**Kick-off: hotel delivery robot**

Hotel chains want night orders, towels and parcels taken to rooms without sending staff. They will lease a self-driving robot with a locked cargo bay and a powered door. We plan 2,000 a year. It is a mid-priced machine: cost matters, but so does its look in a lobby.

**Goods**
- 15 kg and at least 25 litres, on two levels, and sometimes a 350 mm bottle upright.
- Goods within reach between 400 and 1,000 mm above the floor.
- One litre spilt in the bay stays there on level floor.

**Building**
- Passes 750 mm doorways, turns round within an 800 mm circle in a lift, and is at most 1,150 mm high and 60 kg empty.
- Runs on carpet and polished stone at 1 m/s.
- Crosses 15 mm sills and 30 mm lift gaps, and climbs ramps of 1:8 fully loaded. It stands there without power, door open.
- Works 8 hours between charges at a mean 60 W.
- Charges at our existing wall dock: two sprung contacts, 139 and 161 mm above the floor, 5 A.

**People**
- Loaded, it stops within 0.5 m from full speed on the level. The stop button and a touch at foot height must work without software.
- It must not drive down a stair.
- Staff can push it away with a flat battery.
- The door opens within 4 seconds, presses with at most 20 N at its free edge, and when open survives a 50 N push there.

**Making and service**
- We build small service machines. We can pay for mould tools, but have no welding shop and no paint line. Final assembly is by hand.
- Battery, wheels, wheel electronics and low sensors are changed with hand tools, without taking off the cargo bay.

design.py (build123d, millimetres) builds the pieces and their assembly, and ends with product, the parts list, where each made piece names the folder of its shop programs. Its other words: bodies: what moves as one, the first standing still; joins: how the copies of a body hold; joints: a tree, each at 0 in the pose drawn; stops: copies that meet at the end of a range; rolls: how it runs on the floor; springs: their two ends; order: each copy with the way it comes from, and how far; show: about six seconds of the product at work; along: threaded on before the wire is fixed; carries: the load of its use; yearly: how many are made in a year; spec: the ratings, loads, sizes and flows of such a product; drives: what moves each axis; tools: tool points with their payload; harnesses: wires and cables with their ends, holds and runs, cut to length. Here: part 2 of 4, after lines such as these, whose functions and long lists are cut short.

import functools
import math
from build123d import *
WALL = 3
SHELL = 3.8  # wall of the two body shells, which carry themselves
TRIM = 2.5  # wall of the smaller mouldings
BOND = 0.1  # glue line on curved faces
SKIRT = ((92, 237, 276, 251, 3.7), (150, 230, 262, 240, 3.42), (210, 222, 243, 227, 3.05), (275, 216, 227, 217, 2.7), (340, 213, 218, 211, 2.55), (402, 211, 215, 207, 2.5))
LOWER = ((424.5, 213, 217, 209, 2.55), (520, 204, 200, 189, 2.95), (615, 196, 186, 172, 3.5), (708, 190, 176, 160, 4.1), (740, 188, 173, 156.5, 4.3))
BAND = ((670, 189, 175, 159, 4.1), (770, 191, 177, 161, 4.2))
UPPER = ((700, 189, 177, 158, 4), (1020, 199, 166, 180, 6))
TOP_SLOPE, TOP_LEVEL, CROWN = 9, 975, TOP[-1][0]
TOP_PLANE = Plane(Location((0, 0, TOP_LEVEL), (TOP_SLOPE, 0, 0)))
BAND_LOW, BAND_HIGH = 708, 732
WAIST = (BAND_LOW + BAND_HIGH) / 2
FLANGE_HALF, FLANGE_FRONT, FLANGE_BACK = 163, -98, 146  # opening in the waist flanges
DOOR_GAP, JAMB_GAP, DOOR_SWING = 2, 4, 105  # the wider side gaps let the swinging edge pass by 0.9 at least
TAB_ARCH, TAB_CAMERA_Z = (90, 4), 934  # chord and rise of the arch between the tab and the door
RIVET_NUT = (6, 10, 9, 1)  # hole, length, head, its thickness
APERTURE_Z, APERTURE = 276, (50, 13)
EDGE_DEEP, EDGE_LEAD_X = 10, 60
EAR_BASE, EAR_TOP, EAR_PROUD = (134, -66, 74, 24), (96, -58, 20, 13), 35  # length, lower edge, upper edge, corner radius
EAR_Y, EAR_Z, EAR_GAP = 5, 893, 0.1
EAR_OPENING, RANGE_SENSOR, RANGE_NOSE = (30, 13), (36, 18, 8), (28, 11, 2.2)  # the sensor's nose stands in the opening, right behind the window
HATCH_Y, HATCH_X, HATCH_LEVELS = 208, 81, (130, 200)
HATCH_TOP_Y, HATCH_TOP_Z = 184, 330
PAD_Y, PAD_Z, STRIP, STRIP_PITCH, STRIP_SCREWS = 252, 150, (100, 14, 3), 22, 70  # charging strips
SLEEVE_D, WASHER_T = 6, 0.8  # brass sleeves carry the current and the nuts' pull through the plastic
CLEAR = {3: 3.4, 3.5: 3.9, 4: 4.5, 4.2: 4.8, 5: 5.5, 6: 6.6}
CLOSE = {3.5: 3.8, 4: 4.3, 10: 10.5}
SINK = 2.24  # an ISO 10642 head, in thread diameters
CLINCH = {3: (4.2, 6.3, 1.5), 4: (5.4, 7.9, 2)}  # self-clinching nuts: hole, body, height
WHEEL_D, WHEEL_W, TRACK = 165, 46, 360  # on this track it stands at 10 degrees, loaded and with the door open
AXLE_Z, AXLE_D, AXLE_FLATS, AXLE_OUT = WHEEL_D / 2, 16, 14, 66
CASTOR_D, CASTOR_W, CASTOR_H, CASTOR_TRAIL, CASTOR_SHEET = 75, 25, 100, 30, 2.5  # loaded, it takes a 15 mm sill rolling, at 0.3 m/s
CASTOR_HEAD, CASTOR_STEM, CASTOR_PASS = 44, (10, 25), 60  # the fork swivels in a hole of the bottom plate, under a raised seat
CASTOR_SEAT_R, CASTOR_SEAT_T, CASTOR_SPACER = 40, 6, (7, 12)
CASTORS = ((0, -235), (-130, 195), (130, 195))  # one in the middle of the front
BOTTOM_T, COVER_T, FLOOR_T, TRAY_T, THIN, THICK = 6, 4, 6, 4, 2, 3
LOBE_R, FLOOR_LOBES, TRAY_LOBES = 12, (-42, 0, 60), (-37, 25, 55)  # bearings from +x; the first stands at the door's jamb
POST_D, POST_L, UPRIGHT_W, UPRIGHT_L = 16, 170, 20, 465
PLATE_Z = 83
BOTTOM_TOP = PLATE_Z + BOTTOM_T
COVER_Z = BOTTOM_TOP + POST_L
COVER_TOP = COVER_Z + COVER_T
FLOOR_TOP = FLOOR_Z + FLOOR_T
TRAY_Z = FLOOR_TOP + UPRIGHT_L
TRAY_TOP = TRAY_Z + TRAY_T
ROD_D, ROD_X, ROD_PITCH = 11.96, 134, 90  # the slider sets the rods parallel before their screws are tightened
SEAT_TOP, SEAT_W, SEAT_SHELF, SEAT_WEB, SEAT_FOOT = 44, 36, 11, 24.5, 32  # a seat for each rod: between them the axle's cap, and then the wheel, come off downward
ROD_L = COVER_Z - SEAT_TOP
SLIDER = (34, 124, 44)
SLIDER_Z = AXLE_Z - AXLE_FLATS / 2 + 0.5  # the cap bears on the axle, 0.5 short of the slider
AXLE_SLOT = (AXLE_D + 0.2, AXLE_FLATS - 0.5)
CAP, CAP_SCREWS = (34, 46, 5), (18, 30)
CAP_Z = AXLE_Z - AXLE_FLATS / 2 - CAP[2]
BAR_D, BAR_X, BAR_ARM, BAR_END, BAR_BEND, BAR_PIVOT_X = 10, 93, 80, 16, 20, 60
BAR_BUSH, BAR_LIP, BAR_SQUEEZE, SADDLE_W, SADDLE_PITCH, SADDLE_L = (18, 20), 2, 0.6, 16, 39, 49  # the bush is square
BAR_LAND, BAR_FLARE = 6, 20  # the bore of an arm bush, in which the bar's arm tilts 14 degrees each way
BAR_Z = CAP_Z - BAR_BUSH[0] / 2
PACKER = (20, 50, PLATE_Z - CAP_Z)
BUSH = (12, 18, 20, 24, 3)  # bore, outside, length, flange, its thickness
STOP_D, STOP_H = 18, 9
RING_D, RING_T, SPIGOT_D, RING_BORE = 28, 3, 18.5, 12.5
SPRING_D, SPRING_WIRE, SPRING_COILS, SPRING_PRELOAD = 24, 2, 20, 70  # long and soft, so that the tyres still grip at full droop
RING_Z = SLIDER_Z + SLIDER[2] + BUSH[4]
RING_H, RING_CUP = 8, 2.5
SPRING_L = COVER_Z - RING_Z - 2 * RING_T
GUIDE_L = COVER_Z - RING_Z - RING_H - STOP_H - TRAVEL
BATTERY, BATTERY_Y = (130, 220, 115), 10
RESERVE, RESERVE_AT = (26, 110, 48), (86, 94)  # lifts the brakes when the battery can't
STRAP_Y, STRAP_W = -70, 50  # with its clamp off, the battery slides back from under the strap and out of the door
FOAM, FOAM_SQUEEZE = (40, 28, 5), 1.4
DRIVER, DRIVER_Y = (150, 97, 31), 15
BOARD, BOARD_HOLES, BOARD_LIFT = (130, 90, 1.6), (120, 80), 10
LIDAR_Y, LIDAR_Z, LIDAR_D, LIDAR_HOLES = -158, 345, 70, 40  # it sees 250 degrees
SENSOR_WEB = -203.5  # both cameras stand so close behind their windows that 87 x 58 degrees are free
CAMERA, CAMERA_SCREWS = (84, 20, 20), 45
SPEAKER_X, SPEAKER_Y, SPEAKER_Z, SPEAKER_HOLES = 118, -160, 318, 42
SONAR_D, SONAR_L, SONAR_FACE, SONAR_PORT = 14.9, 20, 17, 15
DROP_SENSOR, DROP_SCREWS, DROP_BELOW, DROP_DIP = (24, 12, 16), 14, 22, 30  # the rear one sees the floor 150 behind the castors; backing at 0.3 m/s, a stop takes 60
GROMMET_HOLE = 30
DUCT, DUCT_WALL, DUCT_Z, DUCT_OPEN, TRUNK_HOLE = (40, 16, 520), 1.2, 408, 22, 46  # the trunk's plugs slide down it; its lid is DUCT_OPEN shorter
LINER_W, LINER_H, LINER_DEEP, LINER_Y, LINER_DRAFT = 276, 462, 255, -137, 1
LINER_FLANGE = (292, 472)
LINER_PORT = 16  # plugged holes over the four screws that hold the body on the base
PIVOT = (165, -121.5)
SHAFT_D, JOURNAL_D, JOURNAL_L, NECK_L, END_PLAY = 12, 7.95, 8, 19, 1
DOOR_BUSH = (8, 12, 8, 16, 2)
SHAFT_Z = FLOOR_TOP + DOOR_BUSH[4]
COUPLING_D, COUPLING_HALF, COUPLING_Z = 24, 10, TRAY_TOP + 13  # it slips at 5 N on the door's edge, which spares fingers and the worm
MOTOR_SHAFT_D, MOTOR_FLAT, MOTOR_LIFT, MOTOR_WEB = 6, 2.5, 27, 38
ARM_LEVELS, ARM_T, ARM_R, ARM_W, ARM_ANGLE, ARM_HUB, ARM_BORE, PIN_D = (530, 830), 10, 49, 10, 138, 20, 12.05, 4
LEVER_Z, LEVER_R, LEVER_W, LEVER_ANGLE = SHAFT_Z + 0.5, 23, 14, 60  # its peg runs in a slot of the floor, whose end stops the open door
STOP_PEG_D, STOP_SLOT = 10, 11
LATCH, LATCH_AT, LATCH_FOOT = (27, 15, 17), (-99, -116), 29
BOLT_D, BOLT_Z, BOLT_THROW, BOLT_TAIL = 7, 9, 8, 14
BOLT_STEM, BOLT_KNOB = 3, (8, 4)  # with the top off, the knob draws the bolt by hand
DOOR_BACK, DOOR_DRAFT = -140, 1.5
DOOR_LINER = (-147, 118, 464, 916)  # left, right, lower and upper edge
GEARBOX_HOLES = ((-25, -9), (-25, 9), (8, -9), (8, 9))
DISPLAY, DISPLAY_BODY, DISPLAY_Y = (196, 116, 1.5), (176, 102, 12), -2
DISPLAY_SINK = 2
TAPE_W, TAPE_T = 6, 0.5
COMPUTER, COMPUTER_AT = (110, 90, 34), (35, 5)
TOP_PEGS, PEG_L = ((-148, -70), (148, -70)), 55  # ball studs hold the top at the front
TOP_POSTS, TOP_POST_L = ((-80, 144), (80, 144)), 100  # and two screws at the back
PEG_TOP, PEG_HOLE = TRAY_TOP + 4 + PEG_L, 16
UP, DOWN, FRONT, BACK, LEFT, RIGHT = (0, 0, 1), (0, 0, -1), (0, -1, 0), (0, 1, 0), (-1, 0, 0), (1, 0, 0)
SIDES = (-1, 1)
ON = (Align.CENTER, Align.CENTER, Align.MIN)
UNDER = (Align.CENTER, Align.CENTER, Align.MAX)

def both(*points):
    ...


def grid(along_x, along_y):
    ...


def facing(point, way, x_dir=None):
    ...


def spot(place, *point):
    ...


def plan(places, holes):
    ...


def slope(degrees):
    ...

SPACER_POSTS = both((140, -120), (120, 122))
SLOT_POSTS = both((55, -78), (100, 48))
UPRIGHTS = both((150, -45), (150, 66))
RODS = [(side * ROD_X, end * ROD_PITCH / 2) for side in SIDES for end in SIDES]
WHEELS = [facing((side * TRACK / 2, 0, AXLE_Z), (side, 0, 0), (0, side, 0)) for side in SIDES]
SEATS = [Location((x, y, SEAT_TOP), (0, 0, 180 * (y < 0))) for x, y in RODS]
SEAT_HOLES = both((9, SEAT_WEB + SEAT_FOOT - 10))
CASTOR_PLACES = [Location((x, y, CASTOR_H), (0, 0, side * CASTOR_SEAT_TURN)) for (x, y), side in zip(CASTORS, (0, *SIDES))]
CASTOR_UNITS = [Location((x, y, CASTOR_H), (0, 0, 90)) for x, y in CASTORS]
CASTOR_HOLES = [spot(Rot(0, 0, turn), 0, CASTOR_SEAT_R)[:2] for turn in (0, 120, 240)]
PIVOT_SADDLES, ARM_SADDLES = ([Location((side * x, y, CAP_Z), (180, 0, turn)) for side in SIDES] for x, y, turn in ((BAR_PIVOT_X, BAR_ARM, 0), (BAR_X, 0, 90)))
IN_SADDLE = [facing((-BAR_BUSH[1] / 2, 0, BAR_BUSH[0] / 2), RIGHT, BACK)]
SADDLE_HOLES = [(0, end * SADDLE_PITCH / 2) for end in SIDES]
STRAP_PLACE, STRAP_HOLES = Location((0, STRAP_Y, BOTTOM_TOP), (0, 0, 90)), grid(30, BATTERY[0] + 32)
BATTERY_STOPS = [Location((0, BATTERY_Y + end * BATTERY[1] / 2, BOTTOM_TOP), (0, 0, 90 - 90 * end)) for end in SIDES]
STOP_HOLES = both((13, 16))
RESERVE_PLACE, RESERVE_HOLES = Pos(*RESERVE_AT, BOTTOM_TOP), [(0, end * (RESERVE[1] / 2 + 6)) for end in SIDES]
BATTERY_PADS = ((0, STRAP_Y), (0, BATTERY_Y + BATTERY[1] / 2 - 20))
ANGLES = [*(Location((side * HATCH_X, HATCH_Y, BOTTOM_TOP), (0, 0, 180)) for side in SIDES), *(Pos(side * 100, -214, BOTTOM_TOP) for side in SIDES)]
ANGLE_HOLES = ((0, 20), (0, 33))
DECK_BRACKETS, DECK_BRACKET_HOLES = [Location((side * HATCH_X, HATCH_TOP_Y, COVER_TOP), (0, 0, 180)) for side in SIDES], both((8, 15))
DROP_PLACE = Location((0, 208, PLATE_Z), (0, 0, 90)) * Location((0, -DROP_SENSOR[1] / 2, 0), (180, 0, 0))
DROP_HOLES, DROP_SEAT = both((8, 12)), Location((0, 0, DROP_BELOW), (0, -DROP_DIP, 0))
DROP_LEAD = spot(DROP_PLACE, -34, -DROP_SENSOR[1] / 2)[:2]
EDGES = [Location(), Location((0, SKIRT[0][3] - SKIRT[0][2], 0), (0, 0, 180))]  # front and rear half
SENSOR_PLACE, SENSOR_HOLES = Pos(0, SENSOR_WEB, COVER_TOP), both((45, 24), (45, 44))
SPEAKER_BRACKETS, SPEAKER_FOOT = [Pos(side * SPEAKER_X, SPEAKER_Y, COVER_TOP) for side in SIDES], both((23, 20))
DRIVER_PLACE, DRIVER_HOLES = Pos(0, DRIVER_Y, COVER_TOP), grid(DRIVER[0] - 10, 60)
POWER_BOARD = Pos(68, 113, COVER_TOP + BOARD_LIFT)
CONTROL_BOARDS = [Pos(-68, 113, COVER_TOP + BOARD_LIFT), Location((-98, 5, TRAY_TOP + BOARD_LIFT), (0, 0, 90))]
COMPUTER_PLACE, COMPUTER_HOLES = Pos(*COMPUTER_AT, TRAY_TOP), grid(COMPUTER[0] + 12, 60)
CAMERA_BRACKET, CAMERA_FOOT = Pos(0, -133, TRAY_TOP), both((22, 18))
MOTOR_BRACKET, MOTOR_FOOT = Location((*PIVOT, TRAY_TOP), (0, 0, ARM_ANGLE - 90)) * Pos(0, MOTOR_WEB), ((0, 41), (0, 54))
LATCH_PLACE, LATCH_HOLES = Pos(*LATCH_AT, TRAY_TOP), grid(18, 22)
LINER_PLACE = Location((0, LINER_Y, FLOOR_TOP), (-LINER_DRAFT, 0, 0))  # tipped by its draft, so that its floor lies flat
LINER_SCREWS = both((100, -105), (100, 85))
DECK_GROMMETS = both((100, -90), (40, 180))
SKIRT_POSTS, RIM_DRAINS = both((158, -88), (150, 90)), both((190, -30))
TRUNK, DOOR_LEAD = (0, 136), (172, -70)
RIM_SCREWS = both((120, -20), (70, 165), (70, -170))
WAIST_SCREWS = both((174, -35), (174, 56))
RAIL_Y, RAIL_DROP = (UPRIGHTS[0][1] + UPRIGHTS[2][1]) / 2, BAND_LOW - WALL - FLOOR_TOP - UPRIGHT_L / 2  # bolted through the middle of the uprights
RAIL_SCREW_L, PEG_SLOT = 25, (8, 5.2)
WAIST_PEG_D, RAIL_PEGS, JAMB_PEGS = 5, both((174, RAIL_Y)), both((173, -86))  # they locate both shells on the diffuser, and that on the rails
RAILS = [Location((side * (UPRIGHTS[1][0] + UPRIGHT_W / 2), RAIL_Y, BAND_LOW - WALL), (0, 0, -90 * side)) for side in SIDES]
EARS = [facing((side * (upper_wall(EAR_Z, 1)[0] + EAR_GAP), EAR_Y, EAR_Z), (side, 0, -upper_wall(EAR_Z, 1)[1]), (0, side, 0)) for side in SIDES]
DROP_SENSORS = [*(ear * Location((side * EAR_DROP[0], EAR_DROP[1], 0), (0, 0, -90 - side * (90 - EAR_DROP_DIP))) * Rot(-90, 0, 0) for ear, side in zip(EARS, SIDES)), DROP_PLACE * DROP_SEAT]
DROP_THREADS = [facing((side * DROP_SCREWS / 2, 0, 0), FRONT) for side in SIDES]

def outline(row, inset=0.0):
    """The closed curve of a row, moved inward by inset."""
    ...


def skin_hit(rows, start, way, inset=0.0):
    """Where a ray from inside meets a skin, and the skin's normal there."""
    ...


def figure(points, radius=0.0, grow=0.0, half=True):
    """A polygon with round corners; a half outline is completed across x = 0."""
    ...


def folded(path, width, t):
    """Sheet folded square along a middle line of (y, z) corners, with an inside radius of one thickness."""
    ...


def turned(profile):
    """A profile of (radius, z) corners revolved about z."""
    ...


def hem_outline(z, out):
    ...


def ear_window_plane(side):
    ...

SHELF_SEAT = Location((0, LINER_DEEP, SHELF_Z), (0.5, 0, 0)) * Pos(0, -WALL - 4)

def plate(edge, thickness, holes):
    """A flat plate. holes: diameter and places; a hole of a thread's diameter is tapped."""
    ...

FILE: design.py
def shell_lobes(rows, z, thickness, bearings):
    """Lobes on a plate's edge that centre a shell on the frame, with 0.3 of play."""
    with BuildPart() as lobes:
        with Locations(*both(*[tuple(skin_hit(rows, (0, 0, z), spot(Rot(0, 0, turn), 1, 0), SHELL + 0.3 + LOBE_R)[0])[:2] for turn in bearings])):
            Cylinder(LOBE_R, thickness, align=ON)
    return lobes.part


def make_bottom_plate():
    holes = ((CLEAR[6], SPACER_POSTS), (CASTOR_PASS, CASTORS), (PEG_HOLE, [DROP_LEAD]),
             (6, plan(CASTOR_PLACES, CASTOR_HOLES) + plan(SEATS, SEAT_HOLES)),
             (4, plan([STRAP_PLACE], STRAP_HOLES) + plan(BATTERY_STOPS, STOP_HOLES) + plan(ANGLES, ANGLE_HOLES) + plan(PIVOT_SADDLES, SADDLE_HOLES)),
             (4, plan([RESERVE_PLACE], RESERVE_HOLES)), (3, plan([DROP_PLACE], DROP_HOLES)))
    bay = ((224, 58), (209, 62), (209, 88), (153, 88), (153, 66), (113, 66), (113, 24), (62, 24))  # half of it: brake, wheel, slider, the axle cap's tongue
    with BuildPart() as bottom:
        add(plate(hem_outline(0, -1), BOTTOM_T, holes))
        with BuildSketch():
            add(figure([*bay, *((x, -y) for x, y in bay[::-1])], 5, half=False))
            mirror(about=Plane.YZ)
            with Locations(*plan(EDGES, [(EDGE_LEAD_X, -SKIRT[0][2])])):  # the safety edges' leads, with their plugs
                SlotOverall(64, 12, rotation=90)
        extrude(amount=BOTTOM_T, dir=UP, mode=Mode.SUBTRACT)
    return bottom.part


def make_castor_seat():
    with BuildPart() as seat:
        with BuildSketch():
            add(figure(CASTOR_HOLES, grow=9, half=False))
            Circle(CLOSE[10] / 2, mode=Mode.SUBTRACT)
            with Locations(*CASTOR_HOLES):
                Circle(CLEAR[6] / 2, mode=Mode.SUBTRACT)
        extrude(amount=CASTOR_SEAT_T)
    return seat.part


def make_castor_spacer():
    return tube(*CASTOR_SPACER, CASTOR_H - BOTTOM_TOP)


def make_cover_plate():
    return plate(outline((0, 205, 195, 205, 2.6)), COVER_T, (
        (CLEAR[6], SPACER_POSTS + SLOT_POSTS + RODS), (CLEAR[4], plan([SENSOR_PLACE], SENSOR_HOLES)),
        (4, SKIRT_POSTS + plan(SPEAKER_BRACKETS, SPEAKER_FOOT) + plan(DECK_BRACKETS, DECK_BRACKET_HOLES) + plan([DRIVER_PLACE], DRIVER_HOLES)),
        (3, plan([POWER_BOARD, CONTROL_BOARDS[0]], grid(*BOARD_HOLES))),
        (GROMMET_HOLE, DECK_GROMMETS)))


def duct_hole():
    with BuildSketch() as hole:
        with Locations(TRUNK):
            RectangleRounded(DUCT[0] + 2 * BOND, DUCT[1] + 2 * BOND, 2)
    return hole.sketch


def make_cargo_floor():
    with BuildPart() as floor:
        add(plate(outline((0, *LOWER[0][1:]), 7.5), FLOOR_T, (
            (CLEAR[6], UPRIGHTS), (CLEAR[4], RIM_SCREWS), (4, LINER_SCREWS), (DOOR_BUSH[1], [PIVOT]))))
        add(shell_lobes(LOWER, FLOOR_TOP, FLOOR_T, FLOOR_LOBES))
        with BuildSketch():  # the shut door lies on its pads, 3 degrees short of the slot's other end
            with BuildLine():
                arc = CenterArc(PIVOT, LEVER_R, LEVER_ANGLE - 3, 3 + DOOR_SWING - math.degrees((STOP_SLOT - STOP_PEG_D) / 2 / LEVER_R))
            SlotArc(arc, STOP_SLOT)
            add(duct_hole())
        extrude(amount=FLOOR_T, dir=UP, mode=Mode.SUBTRACT)
        with Locations(*[(x, y, FLOOR_T) for x, y in SLOT_POSTS]):  # ISO 10642 M6
            CounterSinkHole(CLEAR[6] / 2, SINK * 6 / 2, counter_sink_angle=90)
    return floor.part


def make_top_tray():
    with BuildPart() as tray:
        add(plate(outline((0, 189.5, 163.5, 166, 5.6)), TRAY_T, (
            (CLEAR[6], UPRIGHTS), (4, TOP_POSTS), (PEG_HOLE, [*TOP_PEGS, *both(DOOR_LEAD)]), (4, plan([MOTOR_BRACKET], MOTOR_FOOT)), (3, plan([LATCH_PLACE], LATCH_HOLES)),
            (4, plan([COMPUTER_PLACE], COMPUTER_HOLES) + plan([CAMERA_BRACKET], CAMERA_FOOT)), (3, plan(CONTROL_BOARDS[1:], grid(*BOARD_HOLES))))))
        add(shell_lobes(UPPER, TRAY_Z, TRAY_T, TRAY_LOBES))
        with Locations(PIVOT):
            Hole(DOOR_BUSH[1] / 2)
        with BuildSketch():  # clears the liner's flange
            with Locations((0, LINER_Y + WALL + 1)):
                RectangleRounded(LINER_FLANGE[0] + 4, 60, 2, align=(Align.CENTER, Align.MAX))
        extrude(amount=TRAY_T, mode=Mode.SUBTRACT)
        extrude(duct_hole(), amount=TRAY_T, mode=Mode.SUBTRACT)
    return tray.part


END_THREAD = 16  # M6 in both ends of posts, rods and uprights


def tapped_bar(d, length):
    with BuildPart() as bar:
        Cylinder(d / 2, length, align=ON)
        chamfer(bar.edges().filter_by(GeomType.CIRCLE), 0.5)
        with Locations(facing((0, 0, 0), UP), facing((0, 0, length), DOWN)):
            Cylinder(3, END_THREAD, align=ON, mode=Mode.SUBTRACT)
            Cylinder(2.5, END_THREAD + 4, align=ON, mode=Mode.SUBTRACT)
    return bar.part


def make_post():
    return tapped_bar(POST_D, POST_L)


def make_guide_rod():
    return tapped_bar(ROD_D, ROD_L)


T_SLOT = ((3.1, 11), (3.1, 8.2), (5.5, 8.2), (5.5, 7), (3, 4.4))  # half a slot 6 of the 20 x 20 profile


def make_upright():
    with BuildPart() as upright:
        with BuildSketch():
            RectangleRounded(UPRIGHT_W, UPRIGHT_W, 1.5)
            Circle(2.5, mode=Mode.SUBTRACT)
            groove = figure(T_SLOT[::-1])
            with PolarLocations(0, 4):
                add(groove, mode=Mode.SUBTRACT)
        extrude(amount=UPRIGHT_L)
        with Locations(facing((0, 0, 0), UP), facing((0, 0, UPRIGHT_L), DOWN)):
            Cylinder(3, END_THREAD, align=ON, mode=Mode.SUBTRACT)
        with Locations(facing((0, 0, UPRIGHT_L / 2), RIGHT)):  # sets the waist rail's height
            Cylinder(CLOSE[4] / 2, UPRIGHT_W, mode=Mode.SUBTRACT)
    return upright.part


def make_slider():
    with BuildPart() as slider:
        Box(*SLIDER, align=ON)
        Box(SLIDER[0], *AXLE_SLOT, align=ON, mode=Mode.SUBTRACT)
        with Locations((0, 0, SLIDER[2])), GridLocations(0, ROD_PITCH, 1, 2):  # H7, a bush from each end
            Hole(BUSH[1] / 2)
        chamfer(slider.edges().filter_by(GeomType.CIRCLE), 0.5)
        with GridLocations(*CAP_SCREWS, 2, 2):  # M6
            Cylinder(3, 14, align=ON, mode=Mode.SUBTRACT)
            Cylinder(2.5, 18, align=ON, mode=Mode.SUBTRACT)
    return slider.part


def make_axle_cap():
    """Its tongue, toward -x, carries one end of the anti-roll bar."""
    with BuildPart() as cap:
        with BuildSketch() as shape:
            Rectangle(*CAP[:2])
            Rectangle(ROD_X - BAR_X + SADDLE_L / 2 + 1, 24, align=(Align.MAX, Align.CENTER))
            fillet(shape.vertices(), 3)
            with GridLocations(*CAP_SCREWS, 2, 2):
                Circle(CLEAR[6] / 2, mode=Mode.SUBTRACT)
            with Locations((BAR_X - ROD_X, 0)), GridLocations(SADDLE_PITCH, 0, 2, 1):  # M4
                Circle(2, mode=Mode.SUBTRACT)
        extrude(amount=CAP[2])
    return cap.part


def make_anti_roll_bar():
    with BuildPart() as bar:
        with BuildLine():
            FilletPolyline((-BAR_X, -BAR_END), (-BAR_X, BAR_ARM), (BAR_X, BAR_ARM), (BAR_X, -BAR_END), radius=BAR_BEND)
        with BuildSketch(Plane((-BAR_X, -BAR_END, 0), z_dir=BACK)):
            Circle(BAR_D / 2)
        sweep()
        chamfer(bar.edges().group_by(Axis.Y)[0], 1)
    return bar.part


def make_bar_bush():
    side, long = BAR_BUSH
    with BuildPart() as bush:
        with BuildSketch():
            RectangleRounded(side, side, THIN)
        extrude(amount=long)
        with BuildSketch(Plane.XY, Plane.XY.offset(long - BAR_LIP)):  # a lip on each side of the saddle
            with Locations((0, -side / 2)):
                RectangleRounded(side + BAR_LIP, side + BAR_LIP / 2, THIN, align=(Align.CENTER, Align.MIN))
        extrude(amount=BAR_LIP)
        Hole(BAR_D / 2)
    return bush.part


def make_arm_bush():
    """Its bore flares both ways from a short land, so that the bar's arm tilts and slides in it without binding."""
    long = BAR_BUSH[1]
    with BuildPart() as bush:
        add(make_bar_bush())
        with Locations(facing((0, 0, 0), DOWN, RIGHT), facing((0, 0, long), UP, RIGHT)):
            CounterSinkHole(BAR_D / 2, BAR_D / 2 + (long - BAR_LAND) / 2 * slope(BAR_FLARE), counter_sink_angle=2 * BAR_FLARE)
    return bush.part


def make_bar_packer():
    with BuildPart() as packer:
        Box(*PACKER, align=ON)
        with Locations(*SADDLE_HOLES):
            Hole(CLEAR[4] / 2)
    return packer.part


def spring_seat(length, cup=0.0):
    """A flange and a spigot for the spring; the spring holds its cup down on a bush's flange, which keeps it clear of the rod."""
    bore, spigot, flange = RING_BORE / 2, SPIGOT_D / 2, RING_D / 2
    draft, seat, top = length * slope(0.6), cup + RING_T, cup + length
    with BuildPart() as part:
        add(turned(((bore + draft, 0), (flange, 0), (flange - cup * slope(2), seat), (spigot, seat), (spigot - draft, top), (bore - cup * slope(0.6), top))))
        if cup:
            Cylinder((BUSH[3] + 0.2) / 2, cup, align=ON, mode=Mode.SUBTRACT)
    return part.part


def make_spring_ring():
    return spring_seat(RING_H, RING_CUP)


def make_spring_guide():
    return spring_seat(GUIDE_L)


def tube(bore, outside, length):
    with BuildPart() as part:
        Cylinder(outside / 2, length, align=ON)
        Hole(bore / 2)
    return part.part


def make_stop_ring():
    return tube(RING_BORE, STOP_D, STOP_H)


def make_spring():
    return tube(SPRING_D - 2 * SPRING_WIRE, SPRING_D, SPRING_L)


# Folded brackets: middle line, width, thickness.
def top_hat(half, crown, brim, foot):
    return (-half - foot, brim), (-half, brim), (-half, crown), (half, crown), (half, brim), (half + foot, brim)


def angle(foot, height, t):
    """A foot toward +y on z = 0, and a web whose outer face is y = 0."""
    return (foot, t / 2), (t / 2, t / 2), (t / 2, height)


SEAT_RISE = PLATE_Z - SEAT_TOP - THICK / 2
ROD_SEAT = (((-SEAT_SHELF, -THICK / 2), (SEAT_WEB, -THICK / 2), (SEAT_WEB, SEAT_RISE), (SEAT_WEB + SEAT_FOOT, SEAT_RISE)), SEAT_W, THICK)
OVER_BATTERY = BATTERY[2] + FOAM[2] - FOAM_SQUEEZE + THIN / 2
BATTERY_STRAP = (top_hat(BATTERY[0] / 2 + 2, OVER_BATTERY, THIN / 2, 22), STRAP_W, THIN)
BATTERY_CLAMP = ((*angle(25, OVER_BATTERY, THIN), (-35, OVER_BATTERY)), 44, THIN)
DECK_BRACKET = (angle(22, HATCH_TOP_Z - COVER_TOP + 10, THIN), 30, THIN)
MOTOR_ANGLE = ((*angle(60, MOTOR_LIFT - THIN / 2, THIN), (-MOTOR_WEB - 12, MOTOR_LIFT - THIN / 2)), 26, THIN)
BATTERY_STOP = (angle(25, 30, THIN), 90, THIN)
ANGLE_BRACKET = (angle(41, 130, THICK), 24, THICK)
SPEAKER_BRACKET = (angle(28, SPEAKER_Z - COVER_TOP + 30, THIN), 60, THIN)
CAMERA_ANGLE = (angle(27, TAB_CAMERA_Z - TRAY_TOP + 14, THIN), 64, THIN)

SENSOR_BRACKET = ((*angle(54, LIDAR_Z - COVER_TOP - THIN / 2, THIN), (78, LIDAR_Z - COVER_TOP - THIN / 2)), 110, THIN)
WAIST_RAIL = (((22, -THICK / 2), (THICK / 2, -THICK / 2), (THICK / 2, -RAIL_DROP - 10)), 134, THICK)
BAR_SADDLE = (top_hat((BAR_BUSH[0] + THIN) / 2, BAR_BUSH[0] - BAR_SQUEEZE + THIN / 2, THIN / 2, (SADDLE_L - BAR_BUSH[0] - THIN) / 2), SADDLE_W, THIN)
DROP_BRACKET = (angle(18, DROP_BELOW + 9, THIN), 28, THIN)


def bracket(fold, foot_holes, d=CLEAR[4]):
    with BuildPart() as part:
        add(folded(*fold))
        with Locations(*foot_holes):
            Hole(d / 2)
    return part.part


def make_rod_seat():
    return bracket(ROD_SEAT, [*SEAT_HOLES, (0, 0)], CLEAR[6] + 0.4)


def make_bar_saddle():
    return bracket(BAR_SADDLE, SADDLE_HOLES)


def make_drop_bracket():
    with BuildPart() as part:
        add(bracket(DROP_BRACKET, DROP_HOLES, CLEAR[3]))
        with Locations(DROP_SEAT), Locations(*DROP_THREADS):
            Hole(CLEAR[3] / 2)
    return part.part


def make_battery_strap():
    return bracket(BATTERY_STRAP, STRAP_HOLES, CLEAR[5])


def make_battery_stop():
    return bracket(BATTERY_STOP, STOP_HOLES)


def make_battery_clamp():
    return bracket(BATTERY_CLAMP, STOP_HOLES, CLEAR[5])


def make_deck_bracket():
    with BuildPart() as part:
        add(bracket(DECK_BRACKET, DECK_BRACKET_HOLES))
        with Locations(facing((0, 0, HATCH_TOP_Z - COVER_TOP), FRONT)):
            Hole(CLINCH[4][0] / 2)
    return part.part


def make_motor_bracket():
    with BuildPart() as part:
        add(bracket(MOTOR_ANGLE, MOTOR_FOOT, CLEAR[5]))
        with Locations(*[(y, -MOTOR_WEB - x) for x, y in GEARBOX_HOLES]):
            Hole(CLEAR[3] / 2)
        with Locations((0, -MOTOR_WEB)):  # the gearbox's bush
            Hole(5.5)
        fillet(part.edges().filter_by(Axis.Z).group_by(Axis.Y)[0], 5)
    return part.part


def make_angle_bracket():
    with BuildPart() as part:
        add(bracket(ANGLE_BRACKET, ANGLE_HOLES))
        with BuildSketch(Plane.XZ):
            with Locations(*[(0, z - BOTTOM_TOP) for z in HATCH_LEVELS]):
                Circle(CLINCH[4][0] / 2)
        extrude(amount=-THICK, mode=Mode.SUBTRACT)
    return part.part


def make_speaker_bracket():
    with BuildPart() as part:
        add(bracket(SPEAKER_BRACKET, SPEAKER_FOOT))
        with BuildSketch(Plane.XZ):
            with Locations((0, SPEAKER_Z - COVER_TOP)):
                Circle(24)
                with GridLocations(SPEAKER_HOLES, SPEAKER_HOLES, 2, 2):
                    Circle(CLINCH[3][0] / 2)
        extrude(amount=-THIN, mode=Mode.SUBTRACT)
    return part.part


def camera_holes(z):
    with BuildSketch() as holes:
        with Locations((0, z + 2)):
            RectangleRounded(20, 12, 3)
            with GridLocations(CAMERA_SCREWS, 0, 2, 1):
                Circle(CLEAR[3] / 2)
    return holes.sketch


def make_camera_bracket():
    with BuildPart() as part:
        add(bracket(CAMERA_ANGLE, CAMERA_FOOT))
        extrude(Plane.XZ * camera_holes(TAB_CAMERA_Z - TRAY_TOP), amount=-THIN, mode=Mode.SUBTRACT)
    return part.part


def make_sensor_bracket():
    with BuildPart() as part:
        add(bracket(SENSOR_BRACKET, SENSOR_HOLES, CLINCH[4][0]))
        extrude(Plane.XZ * camera_holes(APERTURE_Z - COVER_TOP), amount=-THIN, mode=Mode.SUBTRACT)
        with BuildSketch(Plane.XY.offset(LIDAR_Z - COVER_TOP)):
            with Locations(*SENSOR_HOLES):  # the clinch nuts' punch passes here
                Circle(5)
            with Locations((0, LIDAR_Y - SENSOR_WEB)), GridLocations(LIDAR_HOLES, LIDAR_HOLES, 2, 2):
                Circle(CLEAR[3] / 2)
        extrude(amount=-THIN, mode=Mode.SUBTRACT)
    return part.part


def make_waist_rail():
    with BuildPart() as rail:
        add(bracket(WAIST_RAIL, [(y - RAIL_Y, x - RAILS[1].position.X) for x, y in WAIST_SCREWS if x > 0], CLINCH[4][0]))
        with Locations((0, RAIL_PEGS[1][0] - RAILS[1].position.X)):
            Hole(WAIST_PEG_D / 2 + 0.1)
        with BuildSketch(Plane.XZ):
            with Locations(*[(y - RAIL_Y, -RAIL_DROP) for x, y in UPRIGHTS if x > 0]):
                Circle(CLINCH[4][0] / 2)
        extrude(amount=-THICK, mode=Mode.SUBTRACT)
    return rail.part


def make_charging_strip():
    with BuildPart() as strip:
        with BuildSketch():
            SlotOverall(*STRIP[:2])
        extrude(amount=STRIP[2])
        with Locations((0, 0, STRIP[2])), GridLocations(STRIP_SCREWS, 0, 2, 1):  # ISO 10642 M3
            CounterSinkHole(CLEAR[3] / 2, SINK * 3 / 2, counter_sink_angle=90)
    return strip.part


def circuit_board():
    with BuildPart() as board:
        with BuildSketch():
            RectangleRounded(*BOARD[:2], 3)
            with GridLocations(*BOARD_HOLES, 2, 2):
                Circle(1.6, mode=Mode.SUBTRACT)
        extrude(amount=BOARD[2])
    return board.part


def make_power_board():
    return circuit_board()


def make_control_board():
    return circuit_board()


# ---------------------------------------------------------------- bought units
# 6.5 inch servo hub motor: 27 slots, air gap 108 across and 24 long. z points outward along the axle.
def stator_teeth():
    with BuildSketch() as teeth:
        with PolarLocations(44, 27):
            Rectangle(18, 5)
    return teeth.sketch


def make_hub_motor_stator():
    with BuildPart() as stator:
        add(turned(((5, -AXLE_OUT), (7.5, -AXLE_OUT), (AXLE_D / 2, 0.5 - AXLE_OUT), (AXLE_D / 2, -29), (8.45, -29), (8.45, -12), (11, -12), (11, -3), (32, -3), (32, -12), (38, -12),
                    (38, 12), (32, 12), (32, 3), (11, 3), (11, 9), (8.45, 9), (8.45, 19), (0, 19), (0, -62), (5, -62))))
        with BuildSketch(Plane.XY.offset(-12)):
            add(stator_teeth())
            with PolarLocations(52.5, 27):
                Rectangle(2.5, 10)
        extrude(amount=24)
        with Locations((0, 0, -29)), GridLocations(0, AXLE_FLATS + 10, 1, 2):
            Box(20, 10, 40, align=UNDER, mode=Mode.SUBTRACT)
    return stator.part


def make_hub_motor_winding():
    with BuildPart() as winding:
        add(turned(((38.5, -13), (40, -16), (48, -16), (50, -13), (50, 13), (48, 16), (40, 16), (38.5, 13))))
        extrude(stator_teeth(), amount=12, both=True, mode=Mode.SUBTRACT)
    return winding.part


def make_hub_motor_rotor():
    return turned(((0, 38), (15, 38), (15, 20), (17.5, 20), (17.5, 9), (21, 9), (21, 38), (52, 38), (52, 18), (54.5, 18), (54.5, -18), (62, -18), (62, -22), (64, -22), (64, 22),
                   (56, 22), (55, 39), (53, 41), (0, 41)))


def make_hub_motor_brake():
    return turned(((22, 12), (38, 12), (38, 16.5), (51, 16.5), (51, 37.5), (22, 37.5)))


def make_hub_motor_cover():
    with BuildPart() as cover:
        add(turned(((9, -24), (22, -24), (26, -21), (62, -21), (62, -18), (23, -18), (21, -12), (17.5, -12), (17.5, -22), (9, -22))))
        with Locations((0, 0, -21)), PolarLocations(58, 6):
            Cylinder(2.8, 2, align=UNDER)
    return cover.part


def make_tyre():
    with BuildPart() as tyre:
        Cylinder(WHEEL_D / 2, WHEEL_W)
        fillet(tyre.edges().filter_by(GeomType.CIRCLE), 11)
        Hole(64)
        with Locations((0, 0, -6), (0, 0, 6)):
            Torus(WHEEL_D / 2, 1.5, mode=Mode.SUBTRACT)
    return tyre.part


CASTOR_AXLE = (CASTOR_TRAIL, 0, CASTOR_D / 2 - CASTOR_H)
CASTOR_CUP, CASTOR_KING, CASTOR_HUB, CASTOR_PIN = 5, 12, 29, 8


def make_castor_head():
    with BuildPart() as head:
        Cylinder(CASTOR_HEAD / 2, CASTOR_CUP, align=UNDER)
        fillet(head.edges().sort_by(Axis.Z)[-1], CASTOR_CUP / 2)
        Cylinder(CASTOR_KING / 2, CASTOR_CUP + CASTOR_SHEET + 2.4, align=UNDER)
        with Locations((0, 0, -CASTOR_CUP - CASTOR_SHEET - 0.4)):  # the king pin's riveted end
            Cylinder(CASTOR_KING / 2 + 2.5, 2, align=UNDER)
        Cylinder(CASTOR_STEM[0] / 2, CASTOR_STEM[1], align=ON)
        chamfer(head.edges().sort_by(Axis.Z)[-1], 1)
    return head.part


def make_castor_fork():
    top, across = -CASTOR_CUP - 0.2, CASTOR_HUB + 2 * CASTOR_SHEET
    with BuildPart() as fork:
        with BuildSketch(Plane.XY.offset(top)):
            Circle(CASTOR_HEAD / 2)
            Rectangle(CASTOR_HEAD * 0.7, across)
        extrude(amount=-CASTOR_SHEET)
        for side in SIDES:  # the legs trail back to the axle
            with BuildSketch(Plane.XZ.offset(side * (CASTOR_HUB + CASTOR_SHEET) / 2)):
                with Locations((0, top - CASTOR_SHEET / 2)):
                    Rectangle(CASTOR_HEAD * 0.7, CASTOR_SHEET)
                with Locations(CASTOR_AXLE[::2]):
                    Circle(CASTOR_PIN * 1.3)
                make_hull()
            extrude(amount=CASTOR_SHEET / 2, both=True)
        with Locations(Location(CASTOR_AXLE, (90, 0, 0))):
            Cylinder(CASTOR_PIN * 0.85, across + CASTOR_PIN * 0.8)  # the axle's heads
            Cylinder(CASTOR_PIN * 0.85, CASTOR_HUB, mode=Mode.SUBTRACT)
            Cylinder(CASTOR_PIN / 2, CASTOR_HUB)
        Cylinder(CASTOR_KING / 2 + 0.1, 2 * (CASTOR_SHEET - top), mode=Mode.SUBTRACT)
    return fork.part


def make_castor_wheel():
    with BuildPart() as wheel:
        with Locations(Location(CASTOR_AXLE, (90, 0, 0))):
            Cylinder(CASTOR_D / 2, CASTOR_W)
            fillet(wheel.edges().filter_by(GeomType.CIRCLE), CASTOR_W * 0.2)
            Cylinder(CASTOR_D * 0.37, CASTOR_W, mode=Mode.SUBTRACT)
            Cylinder(CASTOR_D * 0.37, CASTOR_W / 2)  # the web
            Cylinder(CASTOR_PIN * 1.15, CASTOR_HUB - 0.4)
            Cylinder(CASTOR_PIN / 2 + 0.1, CASTOR_HUB, mode=Mode.SUBTRACT)
    return wheel.part


def case(size, radius=3):
    with BuildPart() as part:
        with BuildSketch():
            RectangleRounded(*size[:2], radius)
        extrude(amount=size[2])
    return part.part


def lugged_case(size, foot, holes, d, sockets=()):
    """A closed unit on a 3 mm foot plate. A socket is x, y, length, width and depth in its lid."""
    with BuildPart() as part:
        add([case(size), case((*foot, 3))])
        with Locations(*holes):
            Hole(d / 2)
        for x, y, *mouth in sockets:
            with Locations((x, y, size[2])):
                Box(*mouth, align=UNDER, mode=Mode.SUBTRACT)
    return part.part


def make_battery():
    with BuildPart() as battery:
        Box(*BATTERY, align=ON)
        fillet(battery.edges(), 5)
    return battery.part


DRIVER_SOCKETS = {"power": (35, 36, 16, 8.4, 8), "link": (-35, 36, 10.4, 6.2, 5), "left phases": (-50, -34, 12.2, 6, 6), "right phases": (50, -34, 12.2, 6, 6),
                  "left encoder": (-50, -12, 16.4, 5, 4.5), "right encoder": (50, -12, 16.4, 5, 4.5)}
COMPUTER_SOCKETS = {"power": (-5, 36, 8.4, 9, 7), "link": (-42, 12, 10.4, 6.2, 5), "speakers": (-32, 36, 12.8, 6.2, 5)}
COMPUTER_USB = {"lidar": (-30, 1), "low camera": (-10, 1), "top camera": (20, -1), "display": (30, 1)}  # x, and the back (1) or front (-1) face
USB_C, USB_Z = (8.9, 13, 3.2), 16  # the socket's mouth; half of its depth lies in the case
LIDAR_PORT = (0, LIDAR_D / 2, 7)


def make_wheel_driver():
    with BuildPart() as driver:
        add(lugged_case((DRIVER[0] - 20, *DRIVER[1:]), DRIVER[:2], DRIVER_HOLES, CLEAR[4], DRIVER_SOCKETS.values()))
        with Locations((0, -10, DRIVER[2])), GridLocations(7, 0, 9, 1):  # fins
            Box(4, 62, 6, align=UNDER, mode=Mode.SUBTRACT)
        with Locations((*DRIVER_SOCKETS["power"][:2], DRIVER[2] - 1)), GridLocations(7.2, 0, 2, 1):  # XT60 pins
            Cylinder(1.75, 8, align=UNDER)
    return driver.part


def make_computer():
    with BuildPart() as computer:
        add(lugged_case(COMPUTER, (COMPUTER[0] + 24, COMPUTER[1]), COMPUTER_HOLES, CLEAR[4], COMPUTER_SOCKETS.values()))
        with Locations(*[(x, end * COMPUTER[1] / 2, USB_Z) for x, end in COMPUTER_USB.values()]):
            Box(*USB_C, mode=Mode.SUBTRACT)
        with Locations((8, -8, COMPUTER[2])), PolarLocations(15, 9):  # its fan draws here
            Box(12, 4, 4, align=UNDER, mode=Mode.SUBTRACT)
        with Locations((46, 0, COMPUTER[2])), GridLocations(0, 30, 1, 3):  # stub aerials: Wi-Fi, 4G, lift link
            Cone(4.5, 3.5, 28, align=ON)
    return computer.part


def make_lidar():
    with BuildPart() as lidar:
        add(turned(((0, 0), (LIDAR_D / 2, 0), (LIDAR_D / 2, 27), (31, 30), (29, 30), (28, 52), (25, 55), (0, 55))))
        with GridLocations(LIDAR_HOLES, LIDAR_HOLES, 2, 2):
            Cylinder(1.5, 7, align=ON, mode=Mode.SUBTRACT)
        with Locations(LIDAR_PORT):
            Box(*USB_C, mode=Mode.SUBTRACT)
    return lidar.part


def make_depth_camera():
    with BuildPart() as camera:
        with BuildSketch(Plane.XZ):
            RectangleRounded(CAMERA[0], CAMERA[2], 6)
        extrude(amount=CAMERA[1])
        with Locations(Plane.XZ.offset(CAMERA[1])), GridLocations(16, 0, 3, 1):  # lenses and projector
            Cylinder(4.5, 3, mode=Mode.SUBTRACT)
        with Locations((0, 0, 2)):
            Box(*USB_C, mode=Mode.SUBTRACT)
            with GridLocations(CAMERA_SCREWS, 0, 2, 1):
                Cylinder(1.5, 14, rotation=(90, 0, 0), mode=Mode.SUBTRACT)
    return camera.part


def make_display():
    with BuildPart() as display:
        add(case(DISPLAY, 4))
        with Locations((0, 0, -DISPLAY_BODY[2])):
            add(case((DISPLAY_BODY[0], DISPLAY_BODY[1] - 4, DISPLAY_BODY[2]), 4))
        with Locations((DISPLAY_BODY[0] / 2, 0, -8)):
            Box(*USB_C, rotation=(0, 0, 90), mode=Mode.SUBTRACT)
    return display.part


def make_display_tape():
    with BuildPart() as tape:
        with BuildSketch():
            RectangleRounded(*DISPLAY[:2], 4)
            Rectangle(DISPLAY[0] - 2 * TAPE_W, DISPLAY[1] - 2 * TAPE_W, mode=Mode.SUBTRACT)
        extrude(amount=-TAPE_T)
    return tape.part


def make_speaker():
    with BuildPart() as speaker:
        add([case((52, 52, 3), 6), turned(((0, -29), (18, -29), (18, -15), (15, -14), (23, -2), (23, 0), (0, 0)))])
        add(turned(((0, -3), (7, -6), (21, 1), (22, 3), (0, 3))), mode=Mode.SUBTRACT)
        with GridLocations(SPEAKER_HOLES, SPEAKER_HOLES, 2, 2):
            Hole(CLEAR[3] / 2)
    return speaker.part


def make_ultrasonic_sensor():
    """Its bezel lies on the skin at z = 0, and the bead of its rubber sleeve snaps in behind the wall."""
    r, face = SONAR_D / 2, SONAR_FACE / 2
    with BuildPart() as sensor:
        add(turned(((0, -SONAR_L), (r - 0.5, -SONAR_L), (r, 0.5 - SONAR_L), (r, -7), (r + 0.45, -3.8), (r, -3.2), (r, 0), (face, 0), (face - 0.5, 1), (0, 1))))
        with Locations((0, 0, -SONAR_L)):
            Box(8.2, 5, 4.5, align=ON, mode=Mode.SUBTRACT)
    return sensor.part


DROP_SOCKET = (-DROP_SENSOR[0] / 2, -DROP_SENSOR[1] / 2, 2)


def make_drop_sensor():
    """It looks along x; its side lies on y = 0."""
    with BuildPart() as sensor:
        Box(*DROP_SENSOR, align=(Align.CENTER, Align.MAX, Align.CENTER))
        fillet(sensor.edges().filter_by(Axis.Y), 2)
        with Locations(facing((DROP_SENSOR[0] / 2, -DROP_SENSOR[1] / 2, 0), RIGHT, UP)), GridLocations(6, 0, 2, 1):  # lenses
            Cylinder(2.5, 1, mode=Mode.SUBTRACT)
        with Locations(*DROP_THREADS):
            Cylinder(1.5, 8, align=ON, mode=Mode.SUBTRACT)
        with Locations(DROP_SOCKET):  # JST GH 3
            Box(6, 5.2, 4.4, mode=Mode.SUBTRACT)
    return sensor.part


def make_range_sensor():
    """Its shoulder lies on z = 0, and its nose looks along z."""
    with BuildPart() as sensor:
        add([case(RANGE_NOSE), Pos(0, 0, -RANGE_SENSOR[2]) * case(RANGE_SENSOR)])
    return sensor.part


def make_door_motor():
    with BuildPart() as motor:
        with Locations((-9.5, 0, -25)):
            add(case((46, 32, 25), 9))
        with Locations(facing((-31.5, 0, -12.5), LEFT)):  # motor, and the Hall encoder on its end
            Cylinder(12.2, 31, align=ON)
            Cylinder(11, 42, align=ON)
        Cylinder(5, 0.8, align=ON)
        Cylinder(3.05, 44, mode=Mode.SUBTRACT)
        with Locations(*GEARBOX_HOLES):
            Cylinder(1.5, 5, align=UNDER, mode=Mode.SUBTRACT)
    return motor.part


def make_door_motor_shaft():
    with BuildPart() as shaft:
        add(turned(((0, -22), (3, -22), (3, 13.6), (2.6, 14), (0, 14))))
        with Locations((-MOTOR_FLAT - 3, 0, 3)):
            Box(6, 6, 11, align=ON, mode=Mode.SUBTRACT)
    return shaft.part


def make_coupling_hub(bore):
    """One half of the slip coupling; its friction face lies on z = 0."""
    with BuildPart() as hub:
        add(tube(bore, COUPLING_D, COUPLING_HALF))
        with Locations(facing((0, 0, COUPLING_HALF / 2), LEFT)):  # M5
            Cylinder(2.5, COUPLING_D, align=ON, mode=Mode.SUBTRACT)
    return hub.part


BOLT_MOUTH = facing((-LATCH[0] / 2, 0, BOLT_Z), LEFT)


def make_door_latch():
    with BuildPart() as latch:
        add(lugged_case(LATCH, (LATCH[0], LATCH_FOOT), LATCH_HOLES, CLEAR[3]))
        with Locations(BOLT_MOUTH):
            Cylinder(BOLT_D / 2 + 0.1, BOLT_TAIL + BOLT_THROW, align=UNDER, mode=Mode.SUBTRACT)
            Cylinder(BOLT_STEM / 2 + 0.1, LATCH[0], align=UNDER, mode=Mode.SUBTRACT)
    return latch.part


def make_door_latch_bolt():
    stem, knob, neck = BOLT_STEM / 2, BOLT_KNOB[0] / 2, -LATCH[0] - 2
    return turned(((0, neck - BOLT_KNOB[1]), (knob, neck - BOLT_KNOB[1]), (knob, neck), (stem, neck), (stem, -BOLT_TAIL),
                   (BOLT_D / 2, -BOLT_TAIL), (BOLT_D / 2, BOLT_THROW - 1), (BOLT_D / 2 - 1, BOLT_THROW), (0, BOLT_THROW)))


def flanged_bush(bore, outside, length, flange, thick):
    """ISO 2795, sold oversize (s7) for an H7 bore; the flange stands on z = 0."""
    return turned(((bore / 2, thick - length), (outside / 2 - 0.4, thick - length), (outside / 2, thick - length + 0.4), (outside / 2, 0), (flange / 2, 0), (flange / 2, thick), (bore / 2, thick)))


def make_stop_button():
    return turned(((0, -28), (7.5, -28), (7.5, -10), (8, -10), (8, 0), (10, 0), (10, 5), (6.7, 5), (6.7, 0.2), (0, 0.2)))


def make_stop_button_head():
    with BuildPart() as head:
        add(turned(((0, 4.2), (6.55, 4.2), (6.55, 13), (15, 13), (15, 27), (0, 27))))
        fillet(head.edges().filter_by(GeomType.CIRCLE).sort_by(Axis.Z)[-1], 7)
    return head.part


def make_push_button():
    return turned(((0, -28), (7.5, -28), (7.5, -10), (8, -10), (8, 0), (9.5, 0), (8.5, 2), (6.5, 2), (6.5, 1.5), (0, 1.5)))


def make_grommet(panel, hole=GROMMET_HOLE, wall=3, lip=2):
    bore, neck, lip = hole / 2 - wall, hole / 2, hole / 2 + lip
    return turned(((bore, 0), (bore + 1, -2), (lip, -2), (lip, 0), (neck, 0), (neck, panel), (lip, panel), (lip, panel + 2), (bore + 1, panel + 2), (bore, panel)))


def make_sealing_plug():
    r = LINER_PORT / 2
    return turned(((0, 0.2 - WALL), (r - 0.5, 0.2 - WALL), (r, 0.7 - WALL), (r, 0), (r + 2, 0), (r + 1.5, 1.2), (0, 1.2)))


def make_trunk_duct():
    with BuildPart() as duct:
        with BuildSketch():
            RectangleRounded(*DUCT[:2], 2)
            offset(amount=-DUCT_WALL, mode=Mode.SUBTRACT)
        extrude(amount=DUCT[2])
        with Locations((0, 2 - DUCT[1] / 2, DUCT[2])):
            Box(DUCT[0], 2, DUCT_OPEN, align=(Align.CENTER, Align.MAX, Align.MAX), mode=Mode.SUBTRACT)
    return duct.part


def make_ball_stud():
    return turned(((0, -14), (2, -13.5), (3.5, -12), (4, -10), (3.9, -9), (3.5, -8), (3.5, -2), (5.5, -2), (5.5, 0), (2, 0), (2, 6), (0, 6)))


def curved_strip(outer, inner, height, y, keep):
    with BuildPart() as strip:
        extrude(Face(outer, [inner]), amount=height, dir=UP)
        split(bisect_by=Plane.XZ.offset(-y), keep=keep)
    return strip.part


def make_contact_strip():
    return curved_strip(hem_outline(PLATE_Z, EDGE_DEEP - 1), hem_outline(PLATE_Z, BOND - 1), BOTTOM_T, EDGES[1].position.Y / 2 - 1, Keep.TOP)


def make_waist_led_strip():
    row = (BAND_LOW + WALL, *BAND[0][1:])
    return curved_strip(outline(row, 5), outline(row, 7), 10, FLANGE_FRONT + 4, Keep.BOTTOM)


def led_strip(long):
    with BuildPart() as strip:
        Box(long, 10, 1.5, align=ON)
        with Locations((0, 0, 1.5)), GridLocations(16, 0, long // 16, 1):
            Box(5, 5, 1.5, align=ON)
    return strip.part


def make_tie_mount():
    with BuildPart() as mount:
        Box(19, 19, 1.5, align=ON)
        Box(8, 9, 5, align=ON)
        with Locations((0, 0, 1.5)):
            Box(8, 5, 2, align=ON, mode=Mode.SUBTRACT)
    return mount.part


HEADS = {("ISO4762", 6): (10, 6, 5), ("ISO7380", 6): (10.5, 3.3, 4), ("ISO7380", 4): (7.6, 2.2, 2.5), ("ISO7380", 3): (5.7, 1.65, 2),
         ("TAPPING", 3.5): (6.6, 2.9, 2.4), ("TAPPING", 4.2): (8, 3.5, 3)}  # head across, high, key


@functools.cache
def make_screw(kind, d, length):
    tip = ((0, -length), (0.35, -length), (d / 2, 0.8 * d - length)) if kind == "TAPPING" else ((0, -length), (0.4 * d, -length), (d / 2, 0.1 * d - length))
    if kind == "ISO10642":
        head, high, key = ((d / 2, -0.62 * d), (1.12 * d, 0)), 0, 2
    elif kind == "ISO4026":
        head, high, key = ((d / 2, 0),), 0, d / 2
    else:
        across, high, key = HEADS[kind, d]
        crown = ((across / 2, 0.15 * high), (0.45 * across, 0.4 * high), (0.26 * across, high)) if kind == "ISO7380" else ((across / 2, high - 0.6), (across / 2 - 0.6, high))
        head = ((d / 2, 0), (across / 2, 0), *crown)
    with BuildPart() as screw:
        add(turned((*tip, *head, (0, high))))
        with BuildSketch(Plane.XY.offset(high)):
            RegularPolygon(key / 2, 6, major_radius=False)
        extrude(amount=-0.6 * key, mode=Mode.SUBTRACT)
    return screw.part


def make_rail_screw():
    """Its collar bridges the upright's slot."""
    with BuildPart() as screw:
        add(make_screw("ISO7380", 4, RAIL_SCREW_L))
        Cylinder(4.7, 0.8, align=ON)
    return screw.part


def hexagon(flats, high, thread, deep=None, stud=0):
    """A nut, or a standoff with a tapped hole above and a stud below."""
    with BuildPart() as part:
        with BuildSketch():
            RegularPolygon(flats / 2, 6, major_radius=False)
        extrude(amount=high)
        with Locations((0, 0, high)):
            Cylinder(thread / 2, deep or high, align=UNDER, mode=Mode.SUBTRACT)
        if stud:
            Cylinder(thread / 2, stud, align=UNDER)
    return part.part


def make_clinch_nut(d):
    hole, across, high = CLINCH[d]
    return turned(((d / 2, -0.9), (hole / 2, -0.9), (hole / 2, 0), (across / 2, 0), (across / 2, high), (d / 2, high)))


def make_rivet_nut():
    hole, long, head, high = RIVET_NUT
    return turned(((2, -long), (hole / 2, -long), (hole / 2, 0), (head / 2, 0), (head / 2, high), (2.35, high), (2.35, -long / 2), (2, -long / 2)))


def make_lock_nut(d):
    flats, hexagon_h, collar, high = {3: (5.5, 2.4, 5, 4), 10: (16, 8.4, 15, 11.4)}[d]
    with BuildPart() as nut:
        add([hexagon(flats, hexagon_h, d), tube(d, collar, high)])
    return nut.part


def make_spring_pin():
    with BuildPart() as pin:
        Cylinder(PIN_D / 2, ARM_HUB, align=UNDER)
        chamfer(pin.edges().filter_by(GeomType.CIRCLE), 0.75, 0.4)
        Hole(PIN_D / 2 - 0.8)
        Box(0.48, PIN_D, ARM_HUB, align=(Align.CENTER, Align.MAX, Align.MAX), mode=Mode.SUBTRACT)
    return pin.part


# ---------------------------------------------------------------- places of the copies
def above(points, z):
    return [Pos(x, y, z) for x, y, *_ in points]


def below(points, z):
    return [Location((x, y, z), (180, 0, 0)) for x, y, *_ in points]


def on(places, locations):
    return [place * location for place in places for location in locations]


SLIDERS = [(side * ROD_X, 0) for side in SIDES]
STRIPS = [facing((0, PAD_Y, PAD_Z + side * STRIP_PITCH / 2), BACK, LEFT) for side in SIDES]
STRIP_HOLES = both((STRIP_SCREWS / 2, 0))
RAIL_SCREWS = [facing((math.copysign(abs(x) + UPRIGHT_W / 2, x), y, BAND_LOW - WALL - RAIL_DROP), (x, 0, 0), BACK) for x, y in UPRIGHTS]
SHAFT_PLACE, LEVER_PLACE = Pos(*PIVOT, SHAFT_Z), Location((*PIVOT, LEVER_Z), (0, 0, LEVER_ANGLE))
COUPLING_PLACE = Location((*PIVOT, COUPLING_Z), (0, 0, -90))  # its set screws face the back
SET_SCREWS = [COUPLING_PLACE * facing((-tip - 8, 0, side * COUPLING_HALF / 2), LEFT) for side, tip in zip(SIDES, (JOURNAL_D / 2, MOTOR_FLAT))]
DISPLAY_PLACE = TOP_PLANE.location * Pos(0, DISPLAY_Y, CROWN - DISPLAY_SINK - DISPLAY[2] + TAPE_T)
EAR_LEDS = on(EARS, [Location((0, 12, EAR_PROUD - TRIM), (180, 0, 0))])
EAR_SENSORS = [ear * Pos(side * 1.1 * TRIM, 0, 0) * ear_window_plane(side) * Pos(0, side * 0.6) for ear, side in zip(EARS, SIDES)]
EAR_GRIP = SHELL + 1.5 * EAR_GAP
DROP_SCREW_SEATS = [seat for sensor, grip in zip(DROP_SENSORS, (EAR_GRIP, EAR_GRIP, THIN)) for seat in on(on([sensor], DROP_THREADS), below([(0, 0)], -grip))]
WEDGE_LEDS = on(ANGLES[2:], [facing((0, 0, 80), FRONT, UP)])
DOOR_LED = facing((0, DOOR_BACK - TRIM, WAIST), FRONT, RIGHT)
DOOR_SWITCH = facing((-60, LINER_Y + WALL + 5, TRAY_TOP), UP, RIGHT)
DOOR_MAGNET = facing((DOOR_SWITCH.position.X + 8, DOOR_BACK - TRIM, DOOR_LINER[3] - 9), FRONT)  # faces one end of the reed
BOARDS = [POWER_BOARD, *CONTROL_BOARDS]
SHELF_PLACE = LINER_PLACE * SHELF_SEAT
CAMERA_THREADS = [facing((side * CAMERA_SCREWS / 2, 0, 2), BACK) for side in SIDES]
ACROSS = Rot(0, 0, 90)
TIE_SEATS = {  # the bundle lies along a mount's y
    "Cover plate-1": {"deck front": Pos(0, -85, COVER_TOP), "left motor": Pos(-95, -18, COVER_TOP), "right motor": Pos(95, -18, COVER_TOP),
                      "deck left": Pos(-116, 22, COVER_TOP), "left sonar": Pos(-158, 12, COVER_TOP), "right sonar": Pos(116, 22, COVER_TOP),
                      "deck right": Pos(118, -18, COVER_TOP), "low camera": Pos(-24, -85, COVER_TOP)},
    "Bottom plate-1": {"nose left": Pos(-75, -145, BOTTOM_TOP), "nose right": Pos(62, -145, BOTTOM_TOP) * ACROSS, "tail": Pos(-50, 178, BOTTOM_TOP) * ACROSS},
    "Trunk duct-1": {"duct": facing((TRUNK[0] + 8, TRUNK[1] + DUCT[1] / 2 - DUCT_WALL, DUCT_Z + DUCT[2] - 10), FRONT, RIGHT)},
    "Top tray-1": {"left jamb": Pos(-DOOR_LEAD[0], -42, TRAY_TOP), "right jamb": Pos(DOOR_LEAD[0], -42, TRAY_TOP), "tray right": Pos(138, -8, TRAY_TOP) * ACROSS,
                   "tray front": Pos(-25, -75, TRAY_TOP) * ACROSS, "tray middle": Pos(-42.5, -25, TRAY_TOP),
                   "back right": Pos(100, 66, TRAY_TOP) * ACROSS, "back left": Pos(-28, 66, TRAY_TOP) * ACROSS}}
TIES = {name: place for places in TIE_SEATS.values() for name, place in places.items()}
TIE_MOUNTS = {name: f"Tie mount-{k}" for k, name in enumerate(TIES, 1)}

if __name__ == "__main__":
    m3, m4, m6, tapping = make_screw("ISO7380", 3, 8), make_screw("ISO7380", 4, 8), make_screw("ISO4762", 6, 16), make_screw("TAPPING", 3.5, 13)
    short_m4, long_m4, washer = make_screw("ISO7380", 4, 6), make_screw("ISO7380", 4, 10), tube(4.3, 9, WASHER_T)

    def each(piece, places):
        return [place * piece for place in places]

    assembly = Compound(children=[
        Pos(0, 0, PLATE_Z) * make_bottom_plate(),  # Bottom plate-1
        *each(make_castor_spacer(), above(plan(CASTOR_PLACES, CASTOR_HOLES), BOTTOM_TOP)),  # Castor spacer
        *each(make_castor_seat(), CASTOR_PLACES),  # Castor seat
        *each(make_castor_head(), CASTOR_UNITS),  # Castor head
        *each(make_castor_fork(), CASTOR_UNITS),  # Castor fork
        *each(make_castor_wheel(), CASTOR_UNITS),  # Castor wheel
        *each(make_lock_nut(10), above(CASTORS, CASTOR_H + CASTOR_SEAT_T)),  # Castor nut
        *each(make_screw("ISO4762", 6, 25), on(CASTOR_PLACES, above(CASTOR_HOLES, CASTOR_SEAT_T))),  # Castor screw
        *each(make_rod_seat(), SEATS),  # Rod seat
        *each(make_screw("ISO7380", 6, 10), below(plan(SEATS, SEAT_HOLES), PLATE_Z - THICK)),  # Seat screw
        *each(make_guide_rod(), above(RODS, SEAT_TOP)),  # Guide rod
        *each(m6, below(RODS, SEAT_TOP - THICK) + above(RODS, COVER_TOP)),  # Rod screw
        *each(make_stop_ring(), above(RODS, SEAT_TOP) + above(RODS, RING_Z + RING_H)),  # Stop ring
        *each(make_slider(), above(SLIDERS, SLIDER_Z)),  # Slider
        *each(flanged_bush(*BUSH), above(RODS, SLIDER_Z + SLIDER[2]) + below(RODS, SLIDER_Z)),  # Slider bush
        *each(make_axle_cap(), [Location((side * ROD_X, 0, CAP_Z), (0, 0, 90 - 90 * side)) for side in SIDES]),  # Axle cap
        *each(m6, below(plan(above(SLIDERS, 0), grid(*CAP_SCREWS)), CAP_Z)),  # Cap screw
        Pos(0, 0, BAR_Z) * make_anti_roll_bar(),  # Anti-roll bar-1
        *each(make_bar_bush(), on(PIVOT_SADDLES, IN_SADDLE)),  # Bar bush
        *each(make_arm_bush(), on(ARM_SADDLES, IN_SADDLE)),  # Arm bush
        *each(make_bar_packer(), on(PIVOT_SADDLES, [Pos(0, 0, -PACKER[2])])),  # Bar packer
        *each(make_bar_saddle(), PIVOT_SADDLES + ARM_SADDLES),  # Bar saddle
        *each(washer, on(PIVOT_SADDLES, above(SADDLE_HOLES, THIN))),  # Packer washer
        *each(make_screw("ISO7380", 4, 20), on(PIVOT_SADDLES, above(SADDLE_HOLES, THIN + WASHER_T))),  # Packer screw
        *each(short_m4, on(ARM_SADDLES, above(SADDLE_HOLES, THIN))),  # Saddle screw
        *each(make_spring_ring(), above(RODS, RING_Z - RING_CUP)),  # Spring ring
        *each(make_spring(), above(RODS, RING_Z + RING_T)),  # Spring
        *each(make_spring_guide(), below(RODS, COVER_Z)),  # Spring guide
        *each(make_hub_motor_stator(), WHEELS),  # Hub motor stator
        *each(make_hub_motor_winding(), WHEELS),  # Hub motor winding
        *each(tube(44, 60, 2.5), on(WHEELS, [Pos(0, 0, 3)])),  # Hub motor encoder
        *each(make_hub_motor_brake(), WHEELS),  # Hub motor brake
        *each(tube(17, 35, 10), on(WHEELS, [Pos(0, 0, -22), Pos(0, 0, 9)])),  # Hub motor bearing
        *each(make_hub_motor_rotor(), WHEELS),  # Hub motor rotor
        *each(make_hub_motor_cover(), WHEELS),  # Hub motor cover
        *each(make_tyre(), WHEELS),  # Tyre
        *each(make_post(), above(SPACER_POSTS, BOTTOM_TOP) + above(SLOT_POSTS, COVER_TOP)),  # Post
        *each(m6, below(SPACER_POSTS, PLATE_Z) + above(SPACER_POSTS, COVER_TOP) + below(SLOT_POSTS, COVER_Z)),  # Post screw
        Pos(0, BATTERY_Y, BOTTOM_TOP) * make_battery(),  # Battery-1
        *each(case(FOAM), above(BATTERY_PADS, BOTTOM_TOP + BATTERY[2] - FOAM_SQUEEZE)),  # Battery pad
        STRAP_PLACE * make_battery_strap(),  # Battery strap-1
        BATTERY_STOPS[0] * make_battery_stop(),  # Battery stop-1
        BATTERY_STOPS[1] * make_battery_clamp(),  # Battery clamp-1
        *each(m4, above(plan([STRAP_PLACE], STRAP_HOLES) + plan(BATTERY_STOPS, STOP_HOLES), BOTTOM_TOP + THIN)),  # Strap screw
        RESERVE_PLACE * lugged_case(RESERVE, (RESERVE[0], RESERVE[1] + 24), RESERVE_HOLES, CLEAR[4]),  # Reserve pack-1
